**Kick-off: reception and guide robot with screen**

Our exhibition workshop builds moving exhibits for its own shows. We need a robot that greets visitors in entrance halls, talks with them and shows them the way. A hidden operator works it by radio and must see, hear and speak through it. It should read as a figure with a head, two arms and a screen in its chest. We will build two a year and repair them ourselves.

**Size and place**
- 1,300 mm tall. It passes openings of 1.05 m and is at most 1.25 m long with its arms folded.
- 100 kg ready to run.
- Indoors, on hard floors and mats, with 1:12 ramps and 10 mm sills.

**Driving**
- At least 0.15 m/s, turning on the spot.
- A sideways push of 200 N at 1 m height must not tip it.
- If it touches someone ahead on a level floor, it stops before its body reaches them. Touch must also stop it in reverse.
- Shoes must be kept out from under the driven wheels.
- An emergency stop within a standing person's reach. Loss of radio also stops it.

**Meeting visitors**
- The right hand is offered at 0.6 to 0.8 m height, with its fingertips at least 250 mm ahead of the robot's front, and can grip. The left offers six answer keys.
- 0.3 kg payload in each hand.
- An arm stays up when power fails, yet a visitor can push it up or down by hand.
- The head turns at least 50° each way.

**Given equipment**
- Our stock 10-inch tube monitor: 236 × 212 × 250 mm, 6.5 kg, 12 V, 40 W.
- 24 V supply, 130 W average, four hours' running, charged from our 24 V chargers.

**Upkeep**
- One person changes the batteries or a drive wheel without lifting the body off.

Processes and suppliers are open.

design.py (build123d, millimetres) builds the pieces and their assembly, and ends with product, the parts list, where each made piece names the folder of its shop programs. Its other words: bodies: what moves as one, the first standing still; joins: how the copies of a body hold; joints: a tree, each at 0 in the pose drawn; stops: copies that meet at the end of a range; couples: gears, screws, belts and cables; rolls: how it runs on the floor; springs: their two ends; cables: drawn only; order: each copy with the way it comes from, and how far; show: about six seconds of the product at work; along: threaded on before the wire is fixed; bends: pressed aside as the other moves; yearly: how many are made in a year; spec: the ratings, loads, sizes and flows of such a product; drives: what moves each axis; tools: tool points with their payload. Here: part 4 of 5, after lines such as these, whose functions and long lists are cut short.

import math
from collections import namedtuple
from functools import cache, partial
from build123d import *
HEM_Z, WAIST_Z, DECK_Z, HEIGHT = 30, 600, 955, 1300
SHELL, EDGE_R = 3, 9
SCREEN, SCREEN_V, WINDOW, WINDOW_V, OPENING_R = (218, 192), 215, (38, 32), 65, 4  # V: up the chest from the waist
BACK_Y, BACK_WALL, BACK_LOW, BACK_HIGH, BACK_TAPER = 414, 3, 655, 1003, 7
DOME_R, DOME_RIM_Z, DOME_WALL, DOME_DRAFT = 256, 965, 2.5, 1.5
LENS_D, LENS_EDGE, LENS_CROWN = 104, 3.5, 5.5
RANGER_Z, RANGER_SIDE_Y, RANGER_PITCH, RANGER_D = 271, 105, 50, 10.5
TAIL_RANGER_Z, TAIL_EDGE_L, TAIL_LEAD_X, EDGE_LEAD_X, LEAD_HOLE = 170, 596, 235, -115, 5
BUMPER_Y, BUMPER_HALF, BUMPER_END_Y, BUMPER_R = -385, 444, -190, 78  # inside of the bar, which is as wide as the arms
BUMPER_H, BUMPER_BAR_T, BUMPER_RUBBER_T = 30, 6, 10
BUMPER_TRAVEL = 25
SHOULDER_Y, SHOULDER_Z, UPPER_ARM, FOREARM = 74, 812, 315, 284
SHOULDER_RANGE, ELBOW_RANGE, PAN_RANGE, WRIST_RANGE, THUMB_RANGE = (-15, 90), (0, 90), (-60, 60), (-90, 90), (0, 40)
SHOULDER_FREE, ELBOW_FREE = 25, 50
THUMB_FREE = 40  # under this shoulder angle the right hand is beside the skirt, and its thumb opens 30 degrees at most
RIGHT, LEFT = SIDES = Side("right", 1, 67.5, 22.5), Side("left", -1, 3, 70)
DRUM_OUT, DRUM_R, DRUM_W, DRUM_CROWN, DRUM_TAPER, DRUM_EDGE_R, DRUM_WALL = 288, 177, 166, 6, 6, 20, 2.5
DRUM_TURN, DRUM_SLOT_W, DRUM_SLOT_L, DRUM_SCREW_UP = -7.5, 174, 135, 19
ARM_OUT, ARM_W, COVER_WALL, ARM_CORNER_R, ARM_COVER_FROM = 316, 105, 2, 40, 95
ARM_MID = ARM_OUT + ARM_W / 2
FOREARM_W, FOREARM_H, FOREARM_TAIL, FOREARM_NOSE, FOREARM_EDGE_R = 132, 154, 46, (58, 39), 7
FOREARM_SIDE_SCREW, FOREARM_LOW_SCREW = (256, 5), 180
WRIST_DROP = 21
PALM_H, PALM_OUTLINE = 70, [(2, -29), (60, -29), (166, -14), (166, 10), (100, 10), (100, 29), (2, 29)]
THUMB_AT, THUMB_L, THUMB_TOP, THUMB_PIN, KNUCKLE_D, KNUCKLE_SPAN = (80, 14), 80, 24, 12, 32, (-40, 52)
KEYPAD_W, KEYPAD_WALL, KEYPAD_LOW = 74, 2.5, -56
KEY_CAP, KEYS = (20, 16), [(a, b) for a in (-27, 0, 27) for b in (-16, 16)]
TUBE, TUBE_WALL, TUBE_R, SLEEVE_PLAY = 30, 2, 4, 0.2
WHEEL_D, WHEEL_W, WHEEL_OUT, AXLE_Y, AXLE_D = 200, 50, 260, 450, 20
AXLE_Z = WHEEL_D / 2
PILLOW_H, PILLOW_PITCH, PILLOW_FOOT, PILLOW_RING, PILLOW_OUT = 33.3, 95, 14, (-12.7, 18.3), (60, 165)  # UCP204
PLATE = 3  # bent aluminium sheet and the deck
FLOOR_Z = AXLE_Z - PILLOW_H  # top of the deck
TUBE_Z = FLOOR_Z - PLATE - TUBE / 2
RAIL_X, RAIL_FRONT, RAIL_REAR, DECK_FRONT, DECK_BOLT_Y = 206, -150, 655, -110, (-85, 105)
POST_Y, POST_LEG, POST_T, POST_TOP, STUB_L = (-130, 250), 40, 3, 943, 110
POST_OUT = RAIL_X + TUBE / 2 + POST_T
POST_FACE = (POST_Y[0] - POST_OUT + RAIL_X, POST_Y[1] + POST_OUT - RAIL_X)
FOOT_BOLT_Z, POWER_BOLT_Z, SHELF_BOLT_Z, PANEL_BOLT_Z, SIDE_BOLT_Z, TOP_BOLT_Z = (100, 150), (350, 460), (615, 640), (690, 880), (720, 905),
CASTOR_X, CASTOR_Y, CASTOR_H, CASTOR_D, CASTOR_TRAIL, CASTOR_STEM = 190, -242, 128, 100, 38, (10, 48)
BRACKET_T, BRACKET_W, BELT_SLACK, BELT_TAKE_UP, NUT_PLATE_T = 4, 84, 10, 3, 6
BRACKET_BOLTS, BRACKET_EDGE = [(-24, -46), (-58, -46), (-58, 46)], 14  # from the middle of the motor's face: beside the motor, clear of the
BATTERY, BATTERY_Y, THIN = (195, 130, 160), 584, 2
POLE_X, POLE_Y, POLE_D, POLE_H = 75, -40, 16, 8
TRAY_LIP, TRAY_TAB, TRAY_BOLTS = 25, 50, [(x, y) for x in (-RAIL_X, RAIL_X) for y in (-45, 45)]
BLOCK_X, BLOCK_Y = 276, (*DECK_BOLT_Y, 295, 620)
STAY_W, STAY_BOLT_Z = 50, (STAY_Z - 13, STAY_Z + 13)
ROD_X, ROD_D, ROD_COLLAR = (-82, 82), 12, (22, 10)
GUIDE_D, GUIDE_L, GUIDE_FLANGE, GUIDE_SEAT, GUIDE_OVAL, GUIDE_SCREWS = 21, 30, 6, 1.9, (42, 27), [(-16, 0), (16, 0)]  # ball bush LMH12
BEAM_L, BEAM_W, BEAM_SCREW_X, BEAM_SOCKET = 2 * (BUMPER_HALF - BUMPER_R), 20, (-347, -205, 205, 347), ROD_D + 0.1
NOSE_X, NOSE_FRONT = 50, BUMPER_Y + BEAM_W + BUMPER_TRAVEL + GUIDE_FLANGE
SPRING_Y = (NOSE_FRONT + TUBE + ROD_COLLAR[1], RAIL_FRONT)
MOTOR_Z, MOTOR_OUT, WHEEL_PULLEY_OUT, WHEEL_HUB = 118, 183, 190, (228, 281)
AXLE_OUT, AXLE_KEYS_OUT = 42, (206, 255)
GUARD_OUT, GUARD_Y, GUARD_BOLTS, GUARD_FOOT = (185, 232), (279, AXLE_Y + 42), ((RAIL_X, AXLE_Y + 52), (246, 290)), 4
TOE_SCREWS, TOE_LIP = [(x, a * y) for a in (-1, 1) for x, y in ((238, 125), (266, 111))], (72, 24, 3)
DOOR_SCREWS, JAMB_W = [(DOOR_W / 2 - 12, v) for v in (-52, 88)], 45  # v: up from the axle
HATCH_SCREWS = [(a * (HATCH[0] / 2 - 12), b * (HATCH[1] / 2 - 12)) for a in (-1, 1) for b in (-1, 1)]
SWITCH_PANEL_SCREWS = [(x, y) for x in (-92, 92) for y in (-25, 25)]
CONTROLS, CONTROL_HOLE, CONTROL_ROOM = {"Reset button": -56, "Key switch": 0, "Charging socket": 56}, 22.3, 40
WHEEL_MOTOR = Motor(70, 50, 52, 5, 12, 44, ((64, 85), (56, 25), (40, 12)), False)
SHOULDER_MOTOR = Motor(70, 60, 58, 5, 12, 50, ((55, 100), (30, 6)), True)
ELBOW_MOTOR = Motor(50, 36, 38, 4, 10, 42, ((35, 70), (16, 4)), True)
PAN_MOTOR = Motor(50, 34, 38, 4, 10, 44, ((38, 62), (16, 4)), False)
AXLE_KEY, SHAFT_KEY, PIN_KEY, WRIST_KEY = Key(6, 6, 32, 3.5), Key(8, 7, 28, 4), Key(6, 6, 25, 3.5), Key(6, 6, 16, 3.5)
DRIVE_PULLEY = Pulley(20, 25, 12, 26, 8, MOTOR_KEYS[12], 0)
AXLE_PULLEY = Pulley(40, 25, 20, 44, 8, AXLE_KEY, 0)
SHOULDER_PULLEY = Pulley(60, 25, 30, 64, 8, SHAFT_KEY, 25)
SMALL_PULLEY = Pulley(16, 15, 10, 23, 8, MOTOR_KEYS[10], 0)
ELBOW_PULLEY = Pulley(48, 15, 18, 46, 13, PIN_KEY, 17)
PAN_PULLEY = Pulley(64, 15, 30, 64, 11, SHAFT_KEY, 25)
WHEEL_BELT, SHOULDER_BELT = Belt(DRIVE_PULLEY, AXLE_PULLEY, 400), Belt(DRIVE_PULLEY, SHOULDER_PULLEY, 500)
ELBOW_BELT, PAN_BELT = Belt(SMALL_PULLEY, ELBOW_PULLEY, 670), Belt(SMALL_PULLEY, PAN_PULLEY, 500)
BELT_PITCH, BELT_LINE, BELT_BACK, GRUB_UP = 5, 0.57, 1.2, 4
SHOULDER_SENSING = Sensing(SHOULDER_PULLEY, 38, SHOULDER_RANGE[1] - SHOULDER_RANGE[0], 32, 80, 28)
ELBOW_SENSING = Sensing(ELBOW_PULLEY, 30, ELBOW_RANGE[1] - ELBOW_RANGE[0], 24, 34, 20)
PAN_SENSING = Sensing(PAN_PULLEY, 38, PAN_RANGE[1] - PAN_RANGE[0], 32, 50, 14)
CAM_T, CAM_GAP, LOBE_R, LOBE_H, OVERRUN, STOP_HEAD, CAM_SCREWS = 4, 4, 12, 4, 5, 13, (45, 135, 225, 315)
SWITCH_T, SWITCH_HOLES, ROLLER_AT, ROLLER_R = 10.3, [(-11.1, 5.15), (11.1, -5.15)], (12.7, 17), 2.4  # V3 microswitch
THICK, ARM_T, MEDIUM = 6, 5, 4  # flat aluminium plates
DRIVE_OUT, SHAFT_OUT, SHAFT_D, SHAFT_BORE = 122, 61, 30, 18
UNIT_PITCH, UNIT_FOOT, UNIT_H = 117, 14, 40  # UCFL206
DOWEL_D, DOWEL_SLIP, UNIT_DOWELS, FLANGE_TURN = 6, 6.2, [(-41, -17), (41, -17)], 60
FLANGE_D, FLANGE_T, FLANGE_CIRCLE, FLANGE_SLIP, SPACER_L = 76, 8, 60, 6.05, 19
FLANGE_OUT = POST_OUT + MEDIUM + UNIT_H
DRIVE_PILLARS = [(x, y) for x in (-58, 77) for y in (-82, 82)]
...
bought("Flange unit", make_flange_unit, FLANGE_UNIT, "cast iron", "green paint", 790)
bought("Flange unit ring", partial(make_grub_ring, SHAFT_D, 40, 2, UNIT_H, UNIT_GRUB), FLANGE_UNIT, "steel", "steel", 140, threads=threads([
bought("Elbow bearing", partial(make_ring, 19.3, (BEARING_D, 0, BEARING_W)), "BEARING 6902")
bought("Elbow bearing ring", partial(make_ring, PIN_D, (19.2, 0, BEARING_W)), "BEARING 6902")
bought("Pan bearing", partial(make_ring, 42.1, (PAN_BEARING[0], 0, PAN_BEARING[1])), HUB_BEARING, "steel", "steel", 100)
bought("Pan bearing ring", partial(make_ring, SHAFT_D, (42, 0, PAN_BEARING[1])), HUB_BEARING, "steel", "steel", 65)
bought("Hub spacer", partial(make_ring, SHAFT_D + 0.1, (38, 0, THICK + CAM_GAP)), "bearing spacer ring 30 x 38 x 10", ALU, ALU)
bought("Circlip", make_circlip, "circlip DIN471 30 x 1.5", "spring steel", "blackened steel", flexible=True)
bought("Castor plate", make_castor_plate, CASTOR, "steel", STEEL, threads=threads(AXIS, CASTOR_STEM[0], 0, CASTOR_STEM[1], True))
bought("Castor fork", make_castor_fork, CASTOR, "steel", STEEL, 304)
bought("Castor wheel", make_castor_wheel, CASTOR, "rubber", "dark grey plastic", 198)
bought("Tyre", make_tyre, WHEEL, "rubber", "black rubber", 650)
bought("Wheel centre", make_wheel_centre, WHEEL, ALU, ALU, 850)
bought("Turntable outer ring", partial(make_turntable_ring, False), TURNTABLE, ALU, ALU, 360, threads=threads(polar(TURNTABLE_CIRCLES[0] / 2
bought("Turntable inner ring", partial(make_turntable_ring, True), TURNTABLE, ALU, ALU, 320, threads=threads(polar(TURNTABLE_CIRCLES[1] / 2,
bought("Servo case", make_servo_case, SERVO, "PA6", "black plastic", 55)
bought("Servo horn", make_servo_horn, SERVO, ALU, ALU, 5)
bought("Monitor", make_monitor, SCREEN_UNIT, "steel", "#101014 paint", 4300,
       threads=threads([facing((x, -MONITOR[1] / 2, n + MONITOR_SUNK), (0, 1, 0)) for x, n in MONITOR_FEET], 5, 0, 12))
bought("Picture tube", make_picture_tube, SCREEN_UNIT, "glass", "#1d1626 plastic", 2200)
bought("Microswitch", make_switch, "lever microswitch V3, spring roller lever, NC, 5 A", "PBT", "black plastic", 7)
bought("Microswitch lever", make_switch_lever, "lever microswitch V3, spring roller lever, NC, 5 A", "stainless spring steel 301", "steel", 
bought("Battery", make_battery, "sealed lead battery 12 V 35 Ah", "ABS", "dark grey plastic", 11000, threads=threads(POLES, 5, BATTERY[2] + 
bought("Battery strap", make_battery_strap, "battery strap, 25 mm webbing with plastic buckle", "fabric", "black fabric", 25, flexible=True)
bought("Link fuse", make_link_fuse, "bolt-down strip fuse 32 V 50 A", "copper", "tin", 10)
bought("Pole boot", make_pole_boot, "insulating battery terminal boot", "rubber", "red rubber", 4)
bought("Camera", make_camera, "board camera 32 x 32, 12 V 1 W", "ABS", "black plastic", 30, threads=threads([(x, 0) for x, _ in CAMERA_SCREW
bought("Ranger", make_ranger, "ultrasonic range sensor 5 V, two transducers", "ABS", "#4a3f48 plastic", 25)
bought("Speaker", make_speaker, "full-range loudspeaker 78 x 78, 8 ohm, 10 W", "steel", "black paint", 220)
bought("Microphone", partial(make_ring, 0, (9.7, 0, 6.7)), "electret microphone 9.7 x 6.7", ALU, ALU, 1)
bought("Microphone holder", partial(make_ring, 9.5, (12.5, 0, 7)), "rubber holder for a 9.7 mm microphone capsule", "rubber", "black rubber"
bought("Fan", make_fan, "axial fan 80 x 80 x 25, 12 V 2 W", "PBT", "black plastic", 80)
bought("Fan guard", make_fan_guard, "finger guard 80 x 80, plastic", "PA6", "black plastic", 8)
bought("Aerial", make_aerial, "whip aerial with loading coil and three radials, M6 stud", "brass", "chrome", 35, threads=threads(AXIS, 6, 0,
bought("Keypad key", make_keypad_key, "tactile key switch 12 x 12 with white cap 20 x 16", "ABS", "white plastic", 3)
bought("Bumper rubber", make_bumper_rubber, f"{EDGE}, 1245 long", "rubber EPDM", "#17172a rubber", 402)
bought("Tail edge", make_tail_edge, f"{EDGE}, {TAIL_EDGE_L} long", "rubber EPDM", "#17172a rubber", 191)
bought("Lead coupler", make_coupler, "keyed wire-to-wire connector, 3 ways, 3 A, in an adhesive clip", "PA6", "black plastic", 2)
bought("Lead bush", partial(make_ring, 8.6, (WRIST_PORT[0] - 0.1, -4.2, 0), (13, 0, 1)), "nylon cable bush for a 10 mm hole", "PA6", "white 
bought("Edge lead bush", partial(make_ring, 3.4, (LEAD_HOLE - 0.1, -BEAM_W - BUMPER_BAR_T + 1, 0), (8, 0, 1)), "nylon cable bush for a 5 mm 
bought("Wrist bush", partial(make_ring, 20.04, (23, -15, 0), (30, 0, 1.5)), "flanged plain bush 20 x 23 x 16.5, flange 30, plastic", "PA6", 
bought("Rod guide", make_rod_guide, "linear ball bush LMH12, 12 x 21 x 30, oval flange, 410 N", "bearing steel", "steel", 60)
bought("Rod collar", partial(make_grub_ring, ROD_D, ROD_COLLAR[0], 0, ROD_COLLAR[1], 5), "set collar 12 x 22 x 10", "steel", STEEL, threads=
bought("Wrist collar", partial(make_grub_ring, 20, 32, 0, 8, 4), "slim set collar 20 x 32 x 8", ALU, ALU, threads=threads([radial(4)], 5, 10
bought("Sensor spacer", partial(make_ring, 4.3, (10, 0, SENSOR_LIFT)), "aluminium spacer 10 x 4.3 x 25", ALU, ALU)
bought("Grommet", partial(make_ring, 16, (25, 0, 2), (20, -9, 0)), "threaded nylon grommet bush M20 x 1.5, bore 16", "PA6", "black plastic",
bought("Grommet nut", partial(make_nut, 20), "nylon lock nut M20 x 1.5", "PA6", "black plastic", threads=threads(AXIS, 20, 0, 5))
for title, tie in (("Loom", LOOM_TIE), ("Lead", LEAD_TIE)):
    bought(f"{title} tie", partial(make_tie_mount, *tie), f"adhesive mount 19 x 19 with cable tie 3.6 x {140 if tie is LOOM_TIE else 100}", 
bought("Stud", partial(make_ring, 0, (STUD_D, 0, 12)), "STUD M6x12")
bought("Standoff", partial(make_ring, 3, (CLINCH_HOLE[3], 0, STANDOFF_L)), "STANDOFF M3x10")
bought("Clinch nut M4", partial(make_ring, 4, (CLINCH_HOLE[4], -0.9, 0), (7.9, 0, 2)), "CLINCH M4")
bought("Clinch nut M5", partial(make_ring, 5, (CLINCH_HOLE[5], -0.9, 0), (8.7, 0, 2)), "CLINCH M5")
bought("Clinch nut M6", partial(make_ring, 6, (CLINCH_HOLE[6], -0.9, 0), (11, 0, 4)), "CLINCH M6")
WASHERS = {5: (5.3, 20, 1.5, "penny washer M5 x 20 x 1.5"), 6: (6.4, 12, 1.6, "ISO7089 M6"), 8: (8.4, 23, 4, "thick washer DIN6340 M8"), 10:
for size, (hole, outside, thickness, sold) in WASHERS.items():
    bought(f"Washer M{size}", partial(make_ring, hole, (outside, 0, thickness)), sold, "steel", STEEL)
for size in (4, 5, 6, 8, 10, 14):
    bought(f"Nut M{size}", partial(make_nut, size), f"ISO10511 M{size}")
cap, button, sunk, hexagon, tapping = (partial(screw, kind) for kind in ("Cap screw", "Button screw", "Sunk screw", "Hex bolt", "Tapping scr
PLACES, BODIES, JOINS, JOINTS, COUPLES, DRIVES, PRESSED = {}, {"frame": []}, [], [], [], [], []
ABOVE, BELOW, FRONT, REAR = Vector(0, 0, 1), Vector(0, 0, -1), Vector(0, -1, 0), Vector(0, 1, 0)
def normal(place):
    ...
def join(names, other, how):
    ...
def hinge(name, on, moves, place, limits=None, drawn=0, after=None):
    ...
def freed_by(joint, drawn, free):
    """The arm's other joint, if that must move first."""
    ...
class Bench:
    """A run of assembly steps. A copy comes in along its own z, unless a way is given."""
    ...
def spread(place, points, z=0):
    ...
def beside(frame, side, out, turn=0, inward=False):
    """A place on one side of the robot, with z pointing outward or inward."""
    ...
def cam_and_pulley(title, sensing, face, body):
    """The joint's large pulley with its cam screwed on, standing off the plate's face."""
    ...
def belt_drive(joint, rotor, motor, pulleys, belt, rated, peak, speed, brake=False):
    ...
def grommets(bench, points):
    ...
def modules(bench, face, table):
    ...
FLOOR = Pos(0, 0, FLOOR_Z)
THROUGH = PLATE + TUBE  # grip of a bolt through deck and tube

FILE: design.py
def build_chassis(bench):
    rails = [Pos(s * RAIL_X, (RAIL_FRONT + RAIL_REAR) / 2, TUBE_Z) * Rot(0, 0, 90) for s in (-1, 1)]
    first = bench.put("Rail", rails[0])
    along = Vector(1, 0, 0)
    cross = [bench.put("Guide tube", Pos(0, RAIL_FRONT + TUBE / 2, TUBE_Z) * Rot(-90, 0, 0), along),
             *bench.put("Axle tube", [Pos(0, AXLE_Y + a * PILLOW_PITCH / 2, TUBE_Z) for a in (-1, 1)], along),
             bench.put("Cross tube", Pos(0, RAIL_REAR - TUBE / 2, TUBE_Z), along)]
    for s, rail in ((-1, first), (1, bench.put("Rail", rails[1], along))):
        stubs = bench.put("Stub", [facing((s * RAIL_X, y, STUB_Z), way, ABOVE) for y, way in zip(POST_Y, (FRONT, REAR))], ABOVE)
        plate = bench.put("Nut plate", FLOOR * Pos(s * MOTOR_OUT, MOTOR_Y, -PLATE - NUT_PLATE_T / 2) * Rot(0, 90 - 90 * s, 0), ABOVE)
        plug = bench.put("Rail boss", Pos(s * RAIL_X, GUARD_BOLTS[0][1], TUBE_Z))
        join([*cross, *stubs, plate, plug], rail, "weld")  # MIG, ground flush under the deck
        join([plate], cross[1], "weld")
    for tube, place in zip(cross[1:], PLACES["Axle tube"]):
        join(bench.put("Axle tube boss", [place * Pos(x, 0) for x in AXLE_TUBE.holes]), tube, "weld")  # ground flush too
    nose = bench.put("Nose tube", [Pos(s * NOSE_X, RAIL_FRONT - NOSE_TUBE.length / 2, TUBE_Z) * Rot(0, 0, 90) for s in (-1, 1)], FRONT)
    tip = bench.put("Bumper tube", Pos(0, NOSE_FRONT + TUBE / 2, TUBE_Z) * Rot(90, 0, 0), FRONT)
    risers = bench.put("Riser", [facing((s * NOSE_X, CASTOR_Y, CASTOR_H - RISER.length / 2), FRONT, ABOVE) for s in (-1, 1)], ABOVE)
    for tube, riser in zip(nose, risers):
        join([cross[0], tip, riser], tube, "weld")
    join(risers, bench.put("Castor tube", Pos(0, CASTOR_Y, CASTOR_H + TUBE / 2)), "weld")
    bench.put("Rail sleeve", [Pos(s * RAIL_X, y, TUBE_Z) for s in (-1, 1) for y in RAIL_HOLES if y != GUARD_BOLTS[0][1]])
    for title, tube in (("Castor tube", CASTOR_TUBE), ("Stub", STUB)):
        bench.put(f"{title} sleeve", [place * Pos(x, 0) for place in PLACES[title] for x in tube.holes])
    for seat in [PLACES[title][0] * Pos(x, 0, TUBE / 2) for title in ("Bumper tube", "Guide tube") for x in ROD_X]:
        bench.put("Rod guide", seat)
        bench.put(cap(4, 8)[0], spread(seat, GUIDE_SCREWS, GUIDE_SEAT), travel=20)
    aside = Bench()
    deck = aside.put("Deck", FLOOR * Pos(0, 0, -PLATE))
    join(aside.put("Clinch nut M6", [p * FLIP for p in spread(FLOOR, GUARD_NUTS, -PLATE)]), deck, "press")
    bench.take("deck", aside, ABOVE, 130)
    bench.fasten(cap(6, 45), spread(FLOOR, DECK_BOLTS), THROUGH)
    for side in SIDES:
        top, fork, wheel = Pos(-side.sign * CASTOR_X, CASTOR_Y, CASTOR_H), f"{side.name} fork", f"{side.name} castor"
        bench.unit([("Castor plate", top, None), ("Castor fork", top, fork), ("Castor wheel", top * CASTOR_AXLE, wheel)], BELOW)
        bench.put("Washer M10", top * Pos(0, 0, TUBE))
        bench.put("Nut M10", top * Pos(0, 0, TUBE + WASHERS[10][2]))
        hinge(f"{side.name} swivel", "frame", fork, top)
        hinge(wheel, fork, wheel, top * CASTOR_AXLE)


def build_wheel(bench, side):
    body, rotor, at = f"{side.name} wheel", f"{side.name} wheel motor", partial(beside, AXLE_LINE, side)
    for out in PILLOW_OUT:
        bench.unit([("Pillow block", at(out), None), ("Pillow block ring", at(out), body)], ABOVE)
    bench.fasten(hexagon(10, 35), spread(FLOOR, [p for p in PILLOW_BOLTS if p[0] * side.sign < 0], PILLOW_FOOT), washer=True)
    bench.put("Axle", at(AXLE_OUT), travel=200, body=body)
    for out in PILLOW_OUT:
        bench.grub(at(out), PILLOW_GRUB, (AXLE_D - SLIP) / 2, body)
    bench.put("Axle key", [at(out) * Pos(AXLE_D / 2 - AXLE_KEY.depth, 0) for out in AXLE_KEYS_OUT], ABOVE, body=body)
    large = bench.pulley("Axle", AXLE_PULLEY, at(WHEEL_PULLEY_OUT), body)
    aside, line = Bench(), Pos(0, MOTOR_Y - AXLE_Y, MOTOR_Z - AXLE_Z) * AXLE_LINE
    foot = FLOOR * Pos(-side.sign * MOTOR_OUT, MOTOR_Y)
    aside.put(f"{side.name.title()} motor bracket", foot)
    motor = aside.motor("Wheel", WHEEL_MOTOR, beside(line, side, MOTOR_OUT), BRACKET_T, rotor)
    small = aside.pulley("Drive", DRIVE_PULLEY, beside(line, side, WHEEL_PULLEY_OUT), rotor)
    bench.take(rotor, aside, ABOVE, 150)
    toward = math.degrees(math.atan2(MOTOR_Y - AXLE_Y, MOTOR_Z - AXLE_Z))
    belt = bench.lay("Wheel belt", at(WHEEL_PULLEY_OUT + (AXLE_PULLEY.hub_l + pulley_l(AXLE_PULLEY)) / 2, toward))
    bench.fasten(cap(6, 16), spread(foot, [(-side.sign * x, y) for x, y in BRACKET_BOLTS], BRACKET_T), washer=True)
    plough, track = Bench(), Pos(0, AXLE_Y) * Rot(0, 0, 180 * (side is RIGHT))
    guard = plough.put("Toe guard", track)
    join(plough.put("Toe lip", [track * place for place in TOE_LIPS], BELOW), guard, "glue")
    bench.take(f"{side.name} toe guard", plough, normal(at(0)), 80)
    bench.fasten(tapping(4.8, 19), spread(track, TOE_SCREWS, FLOOR_Z))
    bench.put(f"{side.name.title()} belt guard", Pos(), travel=100)
    bench.fasten(cap(6, 16), spread(FLOOR, [(-side.sign * x, y) for x, y in GUARD_BOLTS], GUARD_FOOT), washer=True)
    hinge(body, "frame", body, facing(at(WHEEL_OUT).position, (1, 0, 0)))
    belt_drive(body, rotor, motor, [small, large], belt, 13, 20, 120, True)  # 0.21 m/s; the driver is set to 0.16 m/s forward, 0.06 m/s backward and 3.5 deg/s in turns


def build_wheel_and_door(bench, side, door):
    """The wheel goes on through the flank, the way it comes off in service."""
    body, at = f"{side.name} wheel", partial(beside, AXLE_LINE, side)
    bench.unit([("Wheel centre", at(WHEEL_OUT), body), ("Tyre", at(WHEEL_OUT), body)], normal(at(0)), 100)
    bench.fasten(hexagon(8, 20), [at(WHEEL_HUB[1])], washer=True, body=body)
    bench.put("Wheel door", door * Pos(0, 0, -SHELL))
    bench.put("Door screw", spread(door, [(s * x, v) for s in (-1, 1) for x, v in DOOR_SCREWS]), travel=10)


def build_power(bench):
    panel, middle = Bench(), FLOOR * Pos(0, BATTERY_Y)
    panel.put("Power panel", PANEL)
    modules(panel, PANEL * Pos(0, 0, PLATE), POWER_MODULES)
    bench.take("power panel", panel, REAR, 100)
    bench.fasten(cap(6, 16), spread(PANEL, POWER_BOLTS, PLATE), PLATE + POST_T, nut_travel=45)
    bench.put("Battery tray", middle)
    bench.fasten(cap(6, 45), spread(middle, TRAY_BOLTS, THIN), THROUGH + THIN)


LIDS = FLOOR * Pos(0, BATTERY_Y + POLE_Y, THIN + BATTERY[2])


def build_batteries(bench):
    """They are lowered straight through the hatch. The link between them is a fuse, and every pole has a boot."""
    for s in (-1, 1):
        seat = FLOOR * Pos(s * BATTERY[0] / 2, BATTERY_Y)
        bench.put("Battery", seat * Pos(0, 0, THIN), travel=400)
        join([bench.lay("Battery strap", seat)], "Battery tray-1", "tie")
    bench.put("Link fuse", LIDS * Pos(0, 0, POLE_H))
    bench.fasten(button(5, 8), spread(LIDS, polar(BATTERY[0] / 2 - POLE_X, (0, 180)), POLE_H + 1))
    for k, s in enumerate((-1, 1), 1):
        for x, turn in ((-POLE_X, 90 + 90 * s), (POLE_X, -90)):
            join([bench.put("Pole boot", LIDS * Pos(s * (BATTERY[0] / 2 + x), 0) * Rot(0, 0, turn))], f"Battery-{k}", "press")
    bench.put("Hatch", HATCH_FACE * Pos(0, 0, -SHELL))
    bench.put("Hatch screw", spread(HATCH_FACE, HATCH_SCREWS), travel=10)


def build_posts(bench):
    for x, y, turn in ((-1, 0, 0), (1, 0, 90), (1, 1, 180), (-1, 1, 270)):
        aside = Bench()
        post = aside.put("Post", Pos(x * POST_OUT, POST_FACE[y], FLOOR_Z) * Rot(0, 0, turn))
        if y:  # the rear posts carry the looms and the electronics panel
            join(aside.put("Loom tie", [facing((x * (POST_OUT - POST_T), LOOM_Y, z), (-x, 0, 0), ABOVE) for z in LOOM_TIES_Z]), post, "glue")
            join(aside.put("Stud", [facing((x * RAIL_X, POST_FACE[y] - POST_T, z), REAR) for z in PANEL_BOLT_Z], FRONT), post, "press")
        bench.take(post.lower(), aside, ABOVE, 130)
    for y in (POST_Y[0] + TUBE / 2, POST_FACE[1]):
        bench.fasten(cap(8, 45), [facing((s * RAIL_X, y, z), REAR) for s in (-1, 1) for z in FOOT_BOLT_Z], POST_T + TUBE)


def build_skirt(bench):
    bench.put("Skirt stay", [facing(p.position, normal(p).cross(REAR), normal(p)) for p in STAY_SCREWS], REAR)
    bench.fasten(cap(6, 16), spread(PANEL, [(s * RAIL_X, z) for s in (-1, 1) for z in STAY_BOLT_Z], PLATE), PLATE + POST_T, nut_travel=45)
    aside = Bench()
    skirt = aside.put("Skirt", Pos())
    for s in (-1, 1):
        join(aside.put("Skirt block", [FLOOR * Pos(s * BLOCK_X, y) * Rot(0, 0, 90 - 90 * s) for y in BLOCK_Y], Vector(-s, 0, 0)), skirt, "glue")
    join([aside.put("Ranger", place, -normal(place)) for place in RANGERS], skirt, "glue")
    join([aside.put("Tail edge", on_skirt_rear(0, TUBE_Z))], skirt, "glue")
    ledge, under = Bench(), HATCH_FACE * Pos(0, 0, -SHELL - THIN)
    frame = ledge.put("Hatch frame", under)
    join(ledge.put("Clinch nut M4", spread(under * FLIP, HATCH_SCREWS)), frame, "press")
    aside.take("hatch frame", ledge, -normal(under), 20)
    join([frame], skirt, "glue")
    for door in DOORS:
        for s in (-1, 1):
            ledge = Bench()
            jamb = ledge.put("Door jamb", door * Pos(0, 0, -SHELL - THIN / 2) * Rot(0, 90 - 90 * s, 0))
            join(ledge.put("Clinch nut M4", [door * Pos(s * x, v, -SHELL - THIN) * FLIP for x, v in DOOR_SCREWS]), jamb, "press")
            aside.take(jamb.lower(), ledge, -normal(door), 40)
            join([jamb], skirt, "glue")
    aside.put("Switch panel", CONSOLE)
    aside.fasten(button(4, 12), spread(CONSOLE, SWITCH_PANEL_SCREWS, THIN), THIN + SHELL)
    for title, x in CONTROLS.items():
        aside.put(title, CONSOLE * Pos(x, 0, THIN))
    aside.put("Panel nut", [CONSOLE * Pos(x, 0) * FLIP for x in CONTROLS.values()])
    bench.take("skirt", aside, ABOVE, 950)
    bench.fasten(tapping(4.8, 19), [Pos(s * BLOCK_X, y, FLOOR_Z - PLATE) * FLIP for s in (-1, 1) for y in BLOCK_Y])
    bench.fasten(tapping(4.8, 13), STAY_SCREWS)


RODS = [facing((x, BUMPER_Y + TUBE_WALL, TUBE_Z), REAR, ABOVE) for x in ROD_X]


def build_bumper_rods(bench):
    for rod in RODS:
        seat = rod * Pos(0, 0, SPRING_Y[0] - rod.position.Y)
        collar = seat * Pos(0, 0, -ROD_COLLAR[1])
        bench.put("Rod collar", collar, ABOVE, body="bumper")
        bench.put("Bumper spring", seat, ABOVE)
        bench.put("Bumper rod", rod, FRONT, ROD_L, "bumper")
        bench.grub(collar, 5, ROD_D / 2, "bumper")
    JOINTS.append({"name": "bumper", "type": "slide", "on": "frame", "moves": "bumper", "at": RODS[0].position, "axis": REAR, "range": [0, BUMPER_TRAVEL]})


def build_bumper(bench):
    aside, face = Bench("bumper"), facing((0, BUMPER_Y - BUMPER_BAR_T, TUBE_Z), FRONT, (1, 0, 0))
    beam = aside.put("Bumper beam", facing((0, BUMPER_Y, TUBE_Z), REAR, (1, 0, 0)))
    bar = aside.put("Bumper bar", Pos(0, 0, TUBE_Z), FRONT, 220)
    aside.fasten(sunk(4, 10), [face * Pos(x, 0) for x in BEAM_SCREW_X])
    join([aside.put("Edge lead bush", facing((EDGE_LEAD_X, BUMPER_Y + BEAM_W, TUBE_Z), REAR))], beam, "glue")
    bench.take("bumper", aside, FRONT, 220)
    bench.fasten(sunk(6, 20), [face * Pos(x, 0) for x in ROD_X], body="bumper")
    join([bench.put("Bumper rubber", Pos(0, 0, TUBE_Z), FRONT, 220, "bumper")], bar, "glue")


def build_shoulder(bench, side):
    joint, body, rotor = f"{side.name} shoulder", f"{side.name} upper arm", f"{side.name} shoulder motor"
    at, key_turn = partial(beside, SHOULDER, side), side.shoulder + DRUM_TURN + FLANGE_TURN
    outward, seats = normal(at(0)), (DRIVE_OUT + THICK, POST_OUT + MEDIUM)

    def bearing(aside, plate, out, wall):
        foot = at(out, 180 * (side is LEFT))
        join(aside.put("Short dowel", spread(foot, UNIT_DOWELS, -wall)), plate, "press")
        aside.unit([("Flange unit", foot, None), ("Flange unit ring", at(out, 270), body)], outward)
        aside.fasten(hexagon(14, 40), spread(at(out - wall, inward=True), polar(UNIT_PITCH / 2, (0, 180))), wall + UNIT_FOOT)

    drive, outer = Bench(), Bench()
    plate = drive.put("Drive plate", SHOULDER * Pos(0, 0, side.sign * (DRIVE_OUT + THICK / 2) - THICK / 2))
    bearing(drive, plate, seats[0], THICK)
    line = SHOULDER * Pos(centres(SHOULDER_BELT), 0)
    motor = drive.motor("Shoulder", SHOULDER_MOTOR, beside(line, side, seats[0], 90, True), THICK, rotor)
    drive.limits("Shoulder", SHOULDER_SENSING, at(DRIVE_OUT, 90, True))
    drive.put("Drive pillar", spread(at(seats[0]), DRIVE_PILLARS))
    drive.fasten(cap(6, 16), spread(at(DRIVE_OUT, inward=True), DRIVE_PILLARS))
    plate = outer.put("Side plate", SHOULDER * Pos(0, 0, side.sign * (POST_OUT + MEDIUM / 2) - MEDIUM / 2))
    bearing(outer, plate, seats[1], MEDIUM)
    shaft = at(SHAFT_OUT, key_turn)
    journal = outer.put("Shoulder shaft", shaft, travel=220, body=body)
    join([outer.potentiometer("Large", SHOULDER_SENSING, at(POST_OUT, inward=True), body, 180)], journal, "press")  # the shaft centres it before it is screwed down
    drive.take(f"{side.name} side plate", outer, outward, 120)
    drive.fasten(cap(6, 16), spread(at(seats[1]), DRIVE_PILLARS))
    for out in seats:
        drive.grub(at(out, 270), UNIT_GRUB, (SHAFT_D - SLIP) / 2, body)
    drive.put("Shaft key", shaft * Pos(SHAFT_D / 2 - SHAFT_KEY.depth, 0, SHOULDER_KEY_Z), Plane(shaft).x_dir, 10, body)
    wheel, large, hub = cam_and_pulley("Shoulder", SHOULDER_SENSING, at(DRIVE_OUT, key_turn, True), body)
    drive.take(f"{joint} pulley", wheel, -outward, 70)
    drive.grub(hub, GRUB_UP, grub_seat(SHOULDER_PULLEY), body, 35)
    hub_out = DRIVE_OUT - CAM_GAP - CAM_T
    small = drive.pulley("Drive", DRIVE_PULLEY, beside(line, side, hub_out, 90, True), rotor)
    belt = drive.lay("Shoulder belt", at(hub_out - (DRIVE_PULLEY.hub_l + pulley_l(DRIVE_PULLEY)) / 2))
    bench.take(joint, drive, outward, 260)
    bench.fasten(cap(6, 16), [facing((-side.sign * seats[1], y, z), outward) for y in POST_Y for z in SIDE_BOLT_Z], MEDIUM + POST_T)
    hinge(joint, "frame", body, SHOULDER * Pos(0, 0, side.sign * POST_OUT), SHOULDER_RANGE, side.shoulder, freed_by(f"{side.name} elbow", side.elbow, ELBOW_FREE))
    belt_drive(joint, rotor, motor, [small, large], belt, 20, LIMITERS["Shoulder"][0], 30)  # the worm locks itself, so there is no brake


def build_monitor(bench):
    aside, chest = Bench(), CHEST.location
    aside.put("Monitor shelf", Pos())
    aside.put("Camera", chest * Pos(0, WINDOW_V, LIP_N))
    aside.fasten(cap(3, 8), [p * FLIP for p in spread(chest, CAMERA_SCREWS, LIP_N - PLATE)])
    screen = chest * Pos(0, SCREEN_V, -MONITOR_SUNK)
    aside.unit([("Monitor", screen, None), ("Picture tube", screen, None)], CHEST.y_dir)
    aside.fasten(cap(5, 12), [chest * facing((x, SHELF_V - PLATE, n), (0, -1, 0)) for x, n in MONITOR_FEET])
    bench.take("monitor", aside, FRONT, 400)
    bench.fasten(cap(6, 16), [facing((s * RAIL_X, POST_FACE[0] - PLATE, z), FRONT) for s in (-1, 1) for z in SHELF_BOLT_Z], PLATE + POST_T)


def build_neck(bench):
    top, pan = Bench(), Bench()
    deck, face, under = Pos(0, 0, TOP_Z), Pos(0, 0, PAN_Z) * Rot(0, 0, 90), Pos(0, 0, PAN_Z - THICK)
    plate = top.put("Top plate", deck)
    join(top.put("Clinch nut M5", [p * FLIP for p in spread(deck, TORSO_SCREWS, -PLATE)]), plate, "press")
    top.unit([("Turntable outer ring", deck, None), ("Turntable inner ring", deck, "head")], ABOVE)
    top.fasten(cap(5, 12), [p * FLIP for p in spread(deck, polar(TURNTABLE_CIRCLES[0] / 2, DOME_PEGS), -PLATE)])
    pan.put("Pan plate", under)
    pan.limits("Pan", PAN_SENSING, face)
    seat, housing = face * Pos(0, 0, -THICK) * FLIP, Bench()
    housing.put("Pan housing", seat)
    housing.unit([("Pan bearing", seat, None), ("Pan bearing ring", seat, "head")], ABOVE, 30)
    pan.take("pan housing", housing, BELOW, 30)
    pan.fasten(cap(4, 30), spread(seat, polar(PAN_HOUSING_CIRCLE / 2, DOME_PEGS), PAN_HOUSING_L))
    pan.put("Hub spacer", under, body="head")
    pan.put("Pan pillar", spread(under, PAN_PILLARS, THICK))
    pan.fasten(cap(4, 16), [p * FLIP for p in spread(under, PAN_PILLARS)])
    hub, foot = Bench("head"), Pos(0, 0, HUB_TOP - HUB_L) * Rot(0, 0, 90)
    journal = hub.put("Head hub", foot)
    join([hub.put("Short dowel", foot * Pos(HUB_PIN_R, 0, HUB_L - FLANGE_T))], journal, "press")
    hub.put("Shaft key", foot * Pos(SHAFT_D / 2 - SHAFT_KEY.depth, 0, HUB_KEY_Z), REAR)
    wheel, large, seat = cam_and_pulley("Pan", PAN_SENSING, face, "head")
    hub.take("pan pulley", wheel, BELOW, 70)
    hub.grub(seat, GRUB_UP, grub_seat(PAN_PULLEY), "head", 40)
    pan.take("head hub", hub, ABOVE, 70)
    join([pan.put("Circlip", under * FLIP * Pos(0, 0, PAN_BEARING[1]), travel=20, body="head")], journal, "snap")
    join([pan.potentiometer("Large", PAN_SENSING, face * Pos(0, 0, -THICK - PAN_HOUSING_L) * FLIP, "head")], journal, "press")
    drive, mount = Bench(), Pos(0, centres(PAN_BELT), PAN_Z) * Rot(0, 0, -90)
    drive.put("Pan motor plate", mount)
    motor = drive.motor("Pan", PAN_MOTOR, mount, PLATE, "pan motor")
    small = drive.pulley("Small", SMALL_PULLEY, mount * Pos(0, 0, CAM_GAP + CAM_T + PAN_PULLEY.hub_l - SMALL_PULLEY.hub_l), "pan motor")
    pan.take("pan motor", drive, REAR, 70)
    belt = pan.lay("Pan belt", seat * Pos(0, 0, (PAN_PULLEY.hub_l + pulley_l(PAN_PULLEY)) / 2))
    pan.fasten(button(5, 12), spread(mount, PAN_MOTOR_SCREWS, PLATE))
    top.take("pan drive", pan, BELOW, 80)
    top.fasten(button(4, 12), spread(deck, PAN_PILLARS))
    bench.take("neck", top, ABOVE, 200)
    bench.fasten(cap(6, 16), [facing((s * RAIL_X, y + way.Y * PLATE, TOP_BOLT_Z), way) for y, way in zip(POST_FACE, (FRONT, REAR)) for s in (-1, 1)], PLATE + POST_T, nut_travel=45)
    hinge("head pan", "frame", "head", deck, PAN_RANGE)
    belt_drive("head pan", "pan motor", motor, [small, large], belt, 3, 6, 45)


def build_panel(bench):
    aside = Bench()
    panel = aside.put("Electronics panel", PANEL)
    join(aside.put("Standoff", spread(PANEL, STANDOFFS), FRONT), panel, "press")
    grommets(aside, GROMMETS)
    aside.put("Controller board", PANEL * Pos(*CONTROL_AT, STANDOFF_L))
    aside.put("Joint driver board", spread(PANEL, DRIVERS_AT, STANDOFF_L))
    aside.fasten(cap(3, 8), spread(PANEL, STANDOFFS, STANDOFF_L + BOARD_T))
    modules(aside, PANEL * Pos(0, 0, PLATE), PANEL_MODULES)
    bench.take("electronics", aside, REAR, 100)
    bench.put("Cover pillar", spread(PANEL, COVER_SCREWS, PLATE))


def build_torso(bench):
    aside, chest = Bench(), CHEST.location
    torso = aside.put("Torso", Pos())
    ear, glass = Bench(), chest * Pos(0, WINDOW_V, -SHELL - THIN)
    pane = ear.put("Chest window", glass)
    holder = ear.put("Microphone holder", glass * Pos(*MIC_AT) * FLIP)
    join([holder], pane, "glue")
    join([ear.put("Microphone", glass * Pos(*MIC_AT, -1) * FLIP)], holder, "press")
    aside.take("chest window", ear, -CHEST.z_dir, 40)
    join([aside.put("Screen surround", chest * Pos(0, SCREEN_V), -CHEST.z_dir), pane], torso, "glue")
    aside.put("Aerial", AERIALS)
    aside.put("Nut M6", [p * Pos(0, 0, -SHELL) * FLIP for p in AERIALS], travel=15)
    bench.take("torso", aside, ABOVE, 400)
    bench.fasten(button(5, 12), spread(Pos(0, 0, DECK_Z), TORSO_SCREWS))


def build_back(bench):
    aside = Bench()
    aside.put("Back cover", Pos())
    aside.put("Fan", BACK * Pos(0, FAN_Z, -BACK_WALL) * FLIP)
    aside.put("Fan guard", BACK * Pos(0, FAN_Z, -BACK_WALL - 25) * FLIP)
    aside.fasten(button(4, 40), spread(BACK, square(FAN_PITCH, (0, FAN_Z))), BACK_WALL + 25 + THIN)
    aside.put("Stop button", STOP)
    aside.put("Panel nut", STOP * Pos(0, 0, -BACK_WALL) * FLIP)
    bench.take("back cover", aside, REAR, 200)
    bench.fasten(button(6, 16), spread(BACK, COVER_SCREWS), washer=True)


def build_head(bench):
    plate, dome = Bench("head"), Bench("head")
    face, rim = Pos(0, 0, HEAD_Z + PLATE), Pos(0, 0, DOME_RIM_Z)
    plate.put("Head plate", Pos(0, 0, HEAD_Z))
    plate.put("Speaker", face * Pos(*SPEAKER_AT))
    plate.fasten(tapping(3.5, 9.5), spread(face, square(SPEAKER_PITCH, SPEAKER_AT), 2))
    bench.take("head plate", plate, ABOVE, 300)
    bench.fasten(cap(5, 12), spread(face, polar(TURNTABLE_CIRCLES[1] / 2, range(0, 360, 90))), body="head")
    shell = dome.put("Dome", rim)
    for k, eye in enumerate(rim * place for place in EYES):
        lamp = Bench("head")
        cup = lamp.put("Eye cup", eye)
        join([lamp.put("Eye lens", eye * Pos(0, 0, -LENS_EDGE)), shell], cup, "glue")
        board = eye * Pos(0, 0, -EYE_DEPTH - BOARD_T)
        lamp.put("Eye board", board, -normal(eye))
        lamp.fasten(tapping(2.9, 9.5), spread(board * FLIP, EYE_SCREWS))
        dome.take(f"eye {k + 1}", lamp, normal(eye), 60)
    join(dome.put("Dome block", [rim * Rot(0, 0, a) for a in DOME_PEGS], BELOW), shell, "glue")
    bench.take("dome", dome, ABOVE, 300, turn={"at": rim.position, "axis": ABOVE, "angle": DOME_TWIST})
    bench.fasten(tapping(3.5, 9.5), [rim * place for place in DOME_HOLES[1][0]], body="head")


def arm_frames(side):
    """Upper arm, forearm and wrist as drawn; the last two lie in the arm's middle plane."""
    upper = SHOULDER * Rot(0, 0, side.shoulder)
    fore = upper * Pos(UPPER_ARM, 0, side.sign * ARM_MID) * Rot(0, 0, side.elbow)
    return upper, fore, fore * Pos(FOREARM, -WRIST_DROP)


def motor_coupler(side):
    return arm_frames(side)[0] * Pos(0, 0, side.sign * (ARM_MID + 12)) * WEBS[1] * facing((10, -THIN, 0), (0, -1, 0), (1, 0, 0))


def arm_couplers(side):
    """They lie in the open once the drum is off."""
    middles = [(arm_frames(side)[0] * Pos(0, 0, side.sign * (INNER_OUT + ARM_GAP / 2 + out)), WEBS[web]) for web, out in ARM_COUPLERS]
    return [middle * web * facing((0, 0, 0), (0, 1, 0), (1, 0, 0)) for middle, web in middles]


def on_channel(side, at):
    """On the inside of the forearm channel's wall toward the body."""
    return arm_frames(side)[1] * facing((*at, side.sign * (THIN - CHANNEL_W / 2)), (0, 0, side.sign), (1, 0, 0))

def build_upper_arm(inner, side):
    joint, body, fore, rotor = (f"{side.name} {word}" for word in ("elbow", "upper arm", "forearm", "elbow motor"))
    arm = arm_frames(side)[0]
    elbow = arm * Pos(UPPER_ARM, 0)
    at, at_elbow = partial(beside, arm, side), partial(beside, elbow, side)
    outward, inside, key_turn = normal(at(0)), INNER_OUT, side.elbow + 180

    def over(points, out, inward=False):
        return [beside(arm * Pos(*p), side, out, inward=inward) for p in points]

    def bearing(aside, place):
        seat = Bench(body)
        housing = seat.put("Bearing housing", place)
        seat.unit([("Elbow bearing", place, None), ("Elbow bearing ring", place, fore)], -normal(place), 20)
        aside.take(housing.lower(), seat, normal(place), 20)
        aside.fasten(cap(3, 14), spread(place, polar(HOUSING_CIRCLE / 2, HOUSING_SCREWS), 10))

    def lever(end):
        middle = ARM_MID + end * (CHANNEL_W + LEVER_T) / 2
        name = inner.put("Elbow lever", elbow * Pos(0, 0, side.sign * middle - LEVER_T / 2) * Rot(0, 0, side.elbow), outward * end, 20, fore)
        inner.fasten(button(5, 12), [at_elbow(middle + end * LEVER_T / 2, inward=end < 0)], washer=True, body=fore)
        return name

    sensors, outer, drive = Bench(body), Bench(body), Bench(body)
    sheet = inner.put("Inner arm plate", arm * Pos(0, 0, side.sign * (ARM_OUT + ARM_T / 2) - ARM_T / 2))
    inner.fasten(cap(8, 16), over(ELBOW_STOPS, ARM_OUT, True), ARM_T)
    bearing(inner, at_elbow(inside))
    join(inner.put("Lead tie", over(ARM_TIES, inside)), sheet, "glue")
    plate = at_elbow(inside + SENSOR_LIFT, SENSOR_TURN)
    sensors.put("Sensor plate", plate)
    sensors.limits("Elbow", ELBOW_SENSING, plate * Pos(0, 0, THICK), stops=False)
    wiper = sensors.potentiometer("Small", ELBOW_SENSING, plate * FLIP, fore)
    inner.put("Sensor spacer", spread(plate, SENSOR_SPACERS, -SENSOR_LIFT))
    inner.take(f"{joint} sensors", sensors, outward, 80)
    inner.fasten(cap(4, 35), spread(plate, SENSOR_SPACERS, THICK))
    foot = at_elbow(ARM_MID - PIN_L / 2, key_turn)
    pin = inner.put("Elbow pin", foot, travel=70, body=fore)
    inner.put("Pin key", foot * Pos(ELBOW_PULLEY.bore / 2 - PIN_KEY.depth, 0, PIN_KEY_Z), Plane(foot).x_dir, 8, fore)
    wheel, large, hub = cam_and_pulley("Elbow", ELBOW_SENSING, at_elbow(inside + SENSOR_LIFT + THICK, key_turn), fore)
    inner.take(f"{joint} pulley", wheel, outward, 80)
    inner.grub(hub, GRUB_UP, grub_seat(ELBOW_PULLEY), fore, 35)
    for k, place in enumerate(WEBS):
        aside = Bench(body)
        web = aside.put("Arm web", arm * Pos(0, 0, side.sign * (inside + ARM_GAP / 2)) * place)
        nuts = over(spots([place], WEB_SCREWS), inside + THIN) + over(spots([place], WEB_SCREWS[1:]), OUTER_OUT - THIN, True)
        join(aside.put("Clinch nut M4", nuts, travel=10), web, "press")
        join(aside.put("Lead coupler", [seat for seat, (which, _) in zip(arm_couplers(side), ARM_COUPLERS) if which == k]), web, "glue")
        inner.take(web.lower(), aside, outward, 100)
    join([inner.put("Lead coupler", motor_coupler(side), travel=20)], web, "glue")
    inner.fasten(button(4, 10), over(spots(WEBS, WEB_SCREWS), ARM_OUT, True))

    outer.put("Outer arm plate", arm * Pos(0, 0, side.sign * (OUTER_OUT + MEDIUM / 2) - MEDIUM / 2))
    bearing(outer, at_elbow(OUTER_OUT, inward=True))
    line, belt_out = arm * Pos(ELBOW_MOTOR_X, 0), ELBOW_HUB_OUT + (ELBOW_PULLEY.hub_l + pulley_l(ELBOW_PULLEY)) / 2
    belt = inner.lay("Elbow belt", at_elbow(belt_out, 180))
    inner.take(f"{side.name} outer plate", outer, outward, 80)
    inner.fasten(button(4, 10), over(spots(WEBS, WEB_SCREWS[1:]), OUTER_OUT + MEDIUM))
    mount = beside(line, side, OUTER_OUT + MEDIUM)
    drive.put("Elbow motor plate", mount)
    motor = drive.motor("Elbow", ELBOW_MOTOR, beside(line, side, OUTER_OUT + MEDIUM + PLATE, 90, True), PLATE, rotor)
    seat = beside(line, side, belt_out + (SMALL_PULLEY.hub_l + pulley_l(SMALL_PULLEY)) / 2, 90, True)
    small = drive.pulley("Small", SMALL_PULLEY, seat, rotor)  # flush with the shaft's end
    inner.hook(rotor, drive, Plane(arm).x_dir * BELT_SLACK, outward * 60)  # its pulley enters the slack belt and draws it tight
    inner.fasten(button(5, 8), spread(mount, MOTOR_PLATE_SCREWS, PLATE))
    join([wiper], pin, "press")
    join([lever(-1)], pin, "press")
    inner.put(f"{side.name.title()} upper arm cover", arm * Pos(0, 0, side.sign * ARM_OUT), outward, 150)
    inner.fasten(button(4, 10), over(ARM_COVER_SCREWS, OUTER_OUT + MEDIUM + 4))
    lever(1)  # it unscrews, and frees the cover
    hinge(joint, body, fore, elbow * Pos(0, 0, side.sign * ARM_MID), ELBOW_RANGE, side.elbow, freed_by(f"{side.name} shoulder", side.shoulder, SHOULDER_FREE))
    belt_drive(joint, rotor, motor, [small, large], belt, 8, LIMITERS["Elbow"][0], 40)  # its worm locks itself too


def build_forearm(bench, side):
    body, (_, fore, wrist) = f"{side.name} forearm", arm_frames(side)
    ahead, up, half = Plane(fore).x_dir, Plane(fore).y_dir, CHANNEL_W / 2

    def flanks(points, z):
        return [fore * Pos(*p) * turn * Pos(0, 0, z) for turn in (Pos(), FLIP) for p in points]

    aside, head = Bench(body), Bench(body)
    channel = aside.put("Forearm channel", fore)
    low = fore * under_forearm(FOREARM_LOW_SCREW, CHANNEL_LOW)
    join(aside.put("Clinch nut M4", [p * FLIP for p in flanks([FOREARM_SIDE_SCREW], half - THIN) + [low * Pos(0, 0, -THIN)]], travel=10), channel, "press")
    seat = head.put("Wrist block", wrist)
    if side is RIGHT:
        build_wrist(head, wrist, seat)
    aside.take(f"{side.name} wrist", head, up, 90)
    aside.fasten(tapping(3.5, 9.5), [fore * under_forearm(FOREARM + x, CHANNEL_LOW, z) for x, z in BLOCK_SCREWS])
    bench.take(body, aside, ahead, 100)
    bench.fasten(button(5, 16), flanks(LEVER_BOLTS, half + LEVER_T), LEVER_T + THIN, body=body)
    join([bench.put(title, on_channel(side, at), travel=20, body=body) for title, at in (("Lead tie", FOREARM_TIE), ("Lead coupler", FOREARM_COUPLER))], channel, "glue")
    if side is RIGHT:
        bench.put("Forearm cover", fore, ahead, 420, body)
    else:
        cover = Bench(body)
        cover.put("Left forearm cover", fore)
        cover.put("Call button", fore * CALL)
        cover.put("Button nut", fore * CALL * Pos(0, 0, -COVER_WALL) * FLIP, travel=25)
        bench.take("left forearm cover", cover, ahead, 420)
    bench.fasten(button(4, 16), flanks([FOREARM_SIDE_SCREW], FOREARM_W / 2) + [low * Pos(0, 0, 12)], body=body)


def build_wrist(bench, wrist, seat):
    axis, ahead, up = wrist * facing((0, 0, 0), (1, 0, 0), (0, 1, 0)), Plane(wrist).x_dir, Plane(wrist).y_dir
    bushes = bench.put("Wrist bush", [axis * Pos(0, 0, WRIST_BOSS[1]), axis * Pos(0, 0, WRIST_BOSS[0]) * FLIP])
    bench.steps[-1] = {"put": bushes[1:], "path": [ahead * -17, up * 50]}
    join(bushes, seat, "glue")
    servo = wrist * facing((WRIST_WALL_X - SERVO_EAR, 0, 0), (1, 0, 0), (0, 0, 1))
    parts = bench.unit([("Servo case", servo, None), ("Servo horn", servo, "right hand")], -ahead, 30)
    bench.fasten(tapping(2.9, 9.5), [p * FLIP for p in spread(servo, SERVO_SCREWS)])
    collar = axis * Pos(0, 0, WRIST_COLLAR_X)
    bench.put("Wrist collar", collar, up, body="right hand")
    shaft = bench.put("Wrist shaft", axis * Pos(0, 0, WRIST_SHAFT_X), travel=80, body="right hand")
    port = axis * radial(WRIST_SHAFT_X + WRIST_PORT[1]) * Pos(0, 0, WRIST_SHAFT.outside[0][0] / 2)
    join([bench.put("Lead bush", port, travel=10, body="right hand")], shaft, "glue")
    bench.fasten(cap(5, 10), [collar * radial(4) * Pos(0, 0, 16)], body="right hand")  # its tip pins the shaft, its head is the stop
    hinge("right wrist", "right forearm", "right hand", axis, WRIST_RANGE)
    DRIVES.append({"joint": "right wrist", "by": parts, "rated": 0.7, "peak": 1.2, "speed": 90})


HAND = arm_frames(RIGHT)[2] * facing((0, 0, 0), (0, 1, 0), (1, 0, 0))
HAND_COUPLER = HAND * facing((*PALM_COUPLER, 0), (0, -1, 0), (0, 0, 1))
KEYPAD = arm_frames(LEFT)[2] * KEY_FACE * Pos(0, 0, -KEYPAD_BOARD_SUNK)


def build_right_hand(bench):
    lower, upper, up = Bench("right hand"), Bench("right hand"), normal(HAND)
    tip = (PALM_OUTLINE[2][0], (PALM_OUTLINE[2][1] + PALM_OUTLINE[3][1]) / 2)
    for half, title, sign, grip in zip((lower, upper), ("Lower palm", "Upper palm"), (-1, 1), FINGER_GRIPS):
        palm = half.put(title, HAND)
        join([half.put("Finger pad", HAND * facing((*tip, sign * PALM_H / 4), (1, 0, 0), (0, 1, 0))), half.put("Grip pad", HAND * grip)], palm, "glue")
    join([lower.put("Lead coupler", HAND_COUPLER, up)], "Lower palm-1", "glue")
    servo = HAND * Pos(*THUMB_AT, PALM_SERVO_Z)
    parts = lower.unit([("Servo case", servo, None), ("Servo horn", servo, "right thumb")], up)
    lower.fasten(tapping(2.9, 9.5), spread(servo, SERVO_SCREWS, SERVO_EAR))
    thumb = Bench("right thumb")
    join([thumb.put("Thumb", HAND * Pos(*THUMB_AT))], thumb.put("Grip pad", HAND * Pos(*THUMB_AT) * THUMB_GRIP), "glue")
    lower.take("thumb", thumb, up, 40)
    bench.put("Wrist key", HAND * facing((WRIST_KEY_X, 0, 10 - WRIST_KEY.depth), (1, 0, 0), (0, 0, 1)), up, body="right hand")
    bench.take("lower palm", lower, -up, 80)
    bench.take("upper palm", upper, up, 80)
    bench.fasten(tapping(3.5, 16), [p * FLIP for p in spread(HAND, PALM_SCREWS, -7)], body="right hand")
    hinge("right thumb", "right hand", "right thumb", servo, THUMB_RANGE, after=freed_by("right shoulder", RIGHT.shoulder, THUMB_FREE))
    DRIVES.append({"joint": "right thumb", "by": parts, "rated": 0.5, "peak": 1.2, "speed": 60})


def build_keypad(bench):
    hand, board, wrist = Bench("left forearm"), Bench("left forearm"), arm_frames(LEFT)[2]
    hand.put("Keypad case", wrist)
    card = board.put("Keypad board", KEYPAD * Pos(0, 0, -BOARD_T))
    join(board.put("Keypad key", spread(KEYPAD, KEYS)), card, "solder")
    hand.take("keys", board, -normal(KEYPAD), 90)
    hand.fasten(tapping(2.9, 9.5), [p * FLIP for p in spread(KEYPAD, KEYPAD_SCREWS, -BOARD_T)])
    base = wrist * under_forearm(0, KEYPAD_LOW + THIN)
    hand.put("Keypad base", base)
    hand.fasten(tapping(2.9, 9.5), spread(base, KEYPAD_BASE_SCREWS, THIN))
    bench.take("keypad", hand, Plane(wrist).x_dir, 60)
    bench.fasten(tapping(3.5, 16), [wrist * under_forearm(TANG_SCREW_X, -TANG_SCREW_LOW)], body="left forearm")


def build_arm(bench, side):
    body, at = f"{side.name} upper arm", partial(beside, arm_frames(side)[0], side, turn=DRUM_TURN)
    disc, arm, outward, rim_screws = Bench(body), Bench(body), normal(at(0)), [at(DRUM_OUT) * place for place in DRUM_HOLES[0][0]]
    pinned = partial(at, turn=DRUM_TURN + FLANGE_TURN)
    carrier = Bench(body)
    spacer = carrier.put("Dowel spacer", pinned(FLANGE_OUT + FLANGE_T))
    join(carrier.put("Long dowel", spread(pinned(FLANGE_OUT), FLANGE_DOWELS)), spacer, "press")
    bench.take(f"{side.name} dowel spacer", carrier, outward, 40)
    bench.fasten(sunk(4, 25), spread(pinned(DISC_OUT), SPACER_SCREWS), body=body)
    join([disc.put("Drum disc", pinned(DISC_OUT))], disc.put("Felt ring", at(DISC_OUT, inward=True)), "glue")
    disc.put("Drum filler", at(DRUM_OUT))
    disc.fasten(tapping(3.5, 9.5), rim_screws[:1])
    bench.take(f"{side.name} drum disc", disc, outward, 60)
    bench.put("Arm spacer", pinned(DISC_OUT + THIN), body=body)
    build_upper_arm(arm, side)
    build_forearm(arm, side)
    (build_right_hand if side is RIGHT else build_keypad)(arm)
    bench.take(f"{side.name} arm", arm, outward, 100)
    bench.fasten(cap(6, 55), spread(at(INNER_OUT), FLANGE_BOLTS), body=body)
    bench.put("Shoulder drum", at(DRUM_OUT), travel=200, body=body)
    bench.fasten(tapping(3.5, 9.5), rim_screws[1:], body=body)


def build():
    robot = Bench()
    build_chassis(robot)
    build_bumper_rods(robot)
    build_posts(robot)
    for side in SIDES:
        build_wheel(robot, side)
    build_power(robot)
    build_skirt(robot)
    for side, door in zip(SIDES, DOORS):
        build_wheel_and_door(robot, side, door)
    build_bumper(robot)
    build_panel(robot)
    for side in SIDES:
        build_shoulder(robot, side)
    build_monitor(robot)
    build_neck(robot)
    build_torso(robot)
    for side in SIDES:
        build_arm(robot, side)
    build_head(robot)
    build_back(robot)
    build_batteries(robot)
    return robot.steps


def copies(piece):
    shape = MAKERS[piece]()
    return [place * shape for place in PLACES[piece]]


ORDER = build()

# ================================================================ wiring
CABLES = []
RED, DARK, GREY = "red rubber", "black rubber", "grey rubber"


def on(body, place, *points):
    return [(body, (place * Pos(*p)).position) for p in points]


fixed = partial(on, "frame", Pos())


def cable(d, finish, *runs):
    """Straight runs from corner to corner, bent at four diameters where there is room."""
    points = [p for run in runs for p in run]
    legs = [b - a for (_, a), (_, b) in zip(points, points[1:])]
    wanted = [0, *(4 * d * tan(a.get_angle(b) / 2) for a, b in zip(legs, legs[1:])), 0]
    room = [min(1, (leg.length - 0.5) / max(a + b, 0.1)) for leg, a, b in zip(legs, wanted, wanted[1:])]
    through = [[*points[0], legs[0].normalized()]]
    for k, (body, corner) in enumerate(points[1:-1]):
        cut, before, after = wanted[k + 1] * min(room[k:k + 2]), legs[k].normalized(), legs[k + 1].normalized()
        through += [[body, corner - before * cut, before], [body, corner + after * cut, after]] if cut > 0.5 else [[body, corner, after]]
    CABLES.append({"d": d, "finish": finish, "through": through + [[*points[-1], legs[-1].normalized()]]})


def loom(way, count, radius):
    """The lines of several cables that lie round one way."""
    ways = [(b - a).normalized() for (_, a), (_, b) in zip(way, way[1:])]
    lines = []
    for x, y in polar(radius, [360 * k / count for k in range(count)]):
        aside, line = Plane((0, 0, 0), z_dir=ways[0]).from_local_coords((x, y, 0)), []
        for (body, corner), before, after in zip(way, [ways[0], *ways], [*ways, ways[-1]]):
            aside -= before * (aside.dot(before + after) / before.dot(before + after))
            line.append((body, corner + aside))
        lines.append(line)
    return lines


def grommet(x, z):
    return fixed((x, LOOM_Y, z), (x, POST_FACE[1] + 10, z))


def module_plug(title, x=0):
    size, at = (PANEL_MODULES | POWER_MODULES)[title]
    return (PANEL * Pos(at[0] + x, at[1], PLATE + size[2] + 6)).position


def control_plug(name):
    return (PANEL * Pos(*CONTROL_AT, STANDOFF_L + BOARD_T) * Pos(*CONTROL_PLUGS[name])).position


def driver_plug(joint, name):
    return (PANEL * Pos(*DRIVERS_AT[DRIVEN.index(joint)], STANDOFF_L + BOARD_T) * Pos(*DRIVER_PLUGS[name])).position


def to_panel(d, finish, run, plug):
    """The run goes on behind the electronics panel, and down into a plug there."""
    end, y = run[-1][1], POST_FACE[1] + 66 + 6 * (len(CABLES) % 9)
    cable(d, finish, run, fixed((end.X, y, end.Z), (plug.X, y, plug.Z), plug))


def edge_cores(run, plug):
    """Out to a safety edge's contact chain and back."""
    for core, x in zip(loom(run, 2, 0.8), (-1.25, 1.25)):
        to_panel(1.5, GREY, core, control_plug(plug) + Vector(x, 0, 0))


def leaving(title, x, y):
    plug = module_plug(title, x)
    return fixed(plug, (plug.X, y, plug.Z))


def climbing(title, x, over, line):
    """From a plug on the power panel, over its top edge and into a line of the loom."""
    up, z = line[2][1], POWER_SPAN[1] + over
    edge = math.copysign(160, up.X)
    return leaving(title, x, 352) + fixed((edge, 352, z), (edge, up.Y, z), (up.X, up.Y, z)) + line[2:]


def limit_leads(body, sensing, face, length):
    return [on(body, face * place, (-20, 2.25, SWITCH_T / 2), (-20 - length, 2.25, SWITCH_T / 2)) for place in switch_places(sensing)]

def coupled(body, place, end, length=10):
    """A lead that leaves one end of a coupler."""
    return on(body, place, *[(end * (COUPLER[0] / 2 + out), 0, COUPLER[2] / 2) for out in (0, length)])


def wire_base():
    def pole(s):
        return on("frame", LIDS * Pos(s * (BATTERY[0] / 2 + POLE_X), 0, POLE_H + 3), (0, 0, 0), (0, -90, 0))

    def control(title, aside=0):
        return on("frame", CONSOLE * Pos(CONTROLS[title] + aside, 0, THIN), (0, 0, -36), (0, 0, -80))

    def ranger(k):
        return on("frame", RANGERS[k], (0, 0, -SHELL - 14), (0, 0, -100))

    right, left = (loom(fixed((s * LOOM_X, 110, LOOM_Z), (s * LOOM_X, LOOM_Y, LOOM_Z), (s * LOOM_X, LOOM_Y, LOW_WAY_Z)) + grommet(s * LOW_WAYS[1], LOW_WAY_Z), count, 4.4)
                   for s, count in ((-1, 6), (1, 4)))
    cable(6, RED, pole(1), leaving("Main fuse", 0, 380)[::-1])
    cable(6, RED, leaving("Main fuse", 12, 362), leaving("Contactor", -9, 362)[::-1])
    cable(6, RED, leaving("Contactor", 9, 362), leaving("Wheel driver", 9, 362)[::-1])
    cable(6, DARK, pole(-1), leaving("Wheel driver", -2, 400)[::-1])
    for x, y in ((-4, 350), (4, 342)):
        cable(4, RED, leaving("Contactor", 3 * x, y), leaving("Bypass diode", -x, y)[::-1])
    cable(3, GREY, leaving("Contactor", 5.5, 345), leaving("Wheel driver", 13.5, 345)[::-1])
    cable(4, DARK, leaving("Wheel driver", -8, 334), leaving("Converter", 24, 334)[::-1])
    cable(4, RED, leaving("Main fuse", -6, 340), control("Key switch", 4)[::-1])
    cable(4, RED, control("Key switch", -4), leaving("Converter", 16, 340)[::-1])
    cable(4, RED, leaving("Main fuse", 6, 345), control("Charging socket", -5)[::-1])
    cable(4, DARK, leaving("Wheel driver", -12, 335), control("Charging socket", 5)[::-1])
    for s, x in ((-1, 19), (1, -18)):  # motor, brake and encoder in one sheath
        way = fixed((s * 110, MOTOR_Y, MOTOR_Z + WHEEL_MOTOR.cans[0][0] / 2), (s * 110, MOTOR_Y, 270), (s * 110, 378, 320))
        cable(7, GREY, way, leaving("Wheel driver", x, 378)[::-1])
    to_panel(5, RED, climbing("Contactor", 2, 20, left[0]), module_plug("Fuse block", -17))
    to_panel(5, DARK, climbing("Converter", -8, 26, left[1]), module_plug("Fuse block", -11))
    to_panel(5, GREY, climbing("Converter", -20, 32, left[2]), control_plug("supply"))
    to_panel(3, GREY, climbing("Wheel driver", 3.5, 26, right[0]), control_plug("wheels"))
    to_panel(3, GREY, climbing("Wheel driver", -5, 32, right[5]), control_plug("direction"))
    to_panel(3, GREY, climbing("Contactor", -3, 20, right[1]), control_plug("contactor"))
    to_panel(3, GREY, ranger(0) + fixed((-150, -150, 220)) + right[2], control_plug("front ranger"))
    for k, name, line in ((1, "right", right[3]), (2, "left", left[3])):
        to_panel(3, GREY, ranger(k) + fixed((*tuple(line[1][1])[:2], RANGER_Z)) + line[2:], control_plug(f"{name} ranger"))
    lead = on("bumper", Pos(EDGE_LEAD_X, BUMPER_Y, TUBE_Z), (0, -BUMPER_BAR_T, 0), (0, BEAM_W + 12, 0), (0, BEAM_W + 12, 30))
    edge_cores(lead + fixed((-20, -330, 130), (EDGE_LEAD_X, -330, 200), (-150, -150, 200)) + right[4], "front edge")
    slope = loom(fixed((TAIL_LEAD_X, 660, 215), (TAIL_LEAD_X, 380, 487)), 2, 2)
    leads = {"reset": control("Reset button"), "charger": control("Charging socket"),
             "tail edge": on("frame", on_skirt_rear(TAIL_LEAD_X, TUBE_Z), (0, 0, 0), (0, 0, -22)) + slope[0],
             "rear ranger": on("frame", RANGERS[3], (-38, 0, -10), (20 - TAIL_LEAD_X, 0, -10)) + slope[1]}
    for (plug, lead), line in zip(leads.items(), loom(fixed((LOW_WAYS[0], 320, 515), (LOW_WAYS[0], LOOM_Y, 515)) + grommet(LOW_WAYS[0], LOW_WAY_Z), 4, 2.5)):
        if plug == "tail edge":
            edge_cores(lead + line, plug)
        else:
            to_panel(3, GREY, lead + line, control_plug(plug))
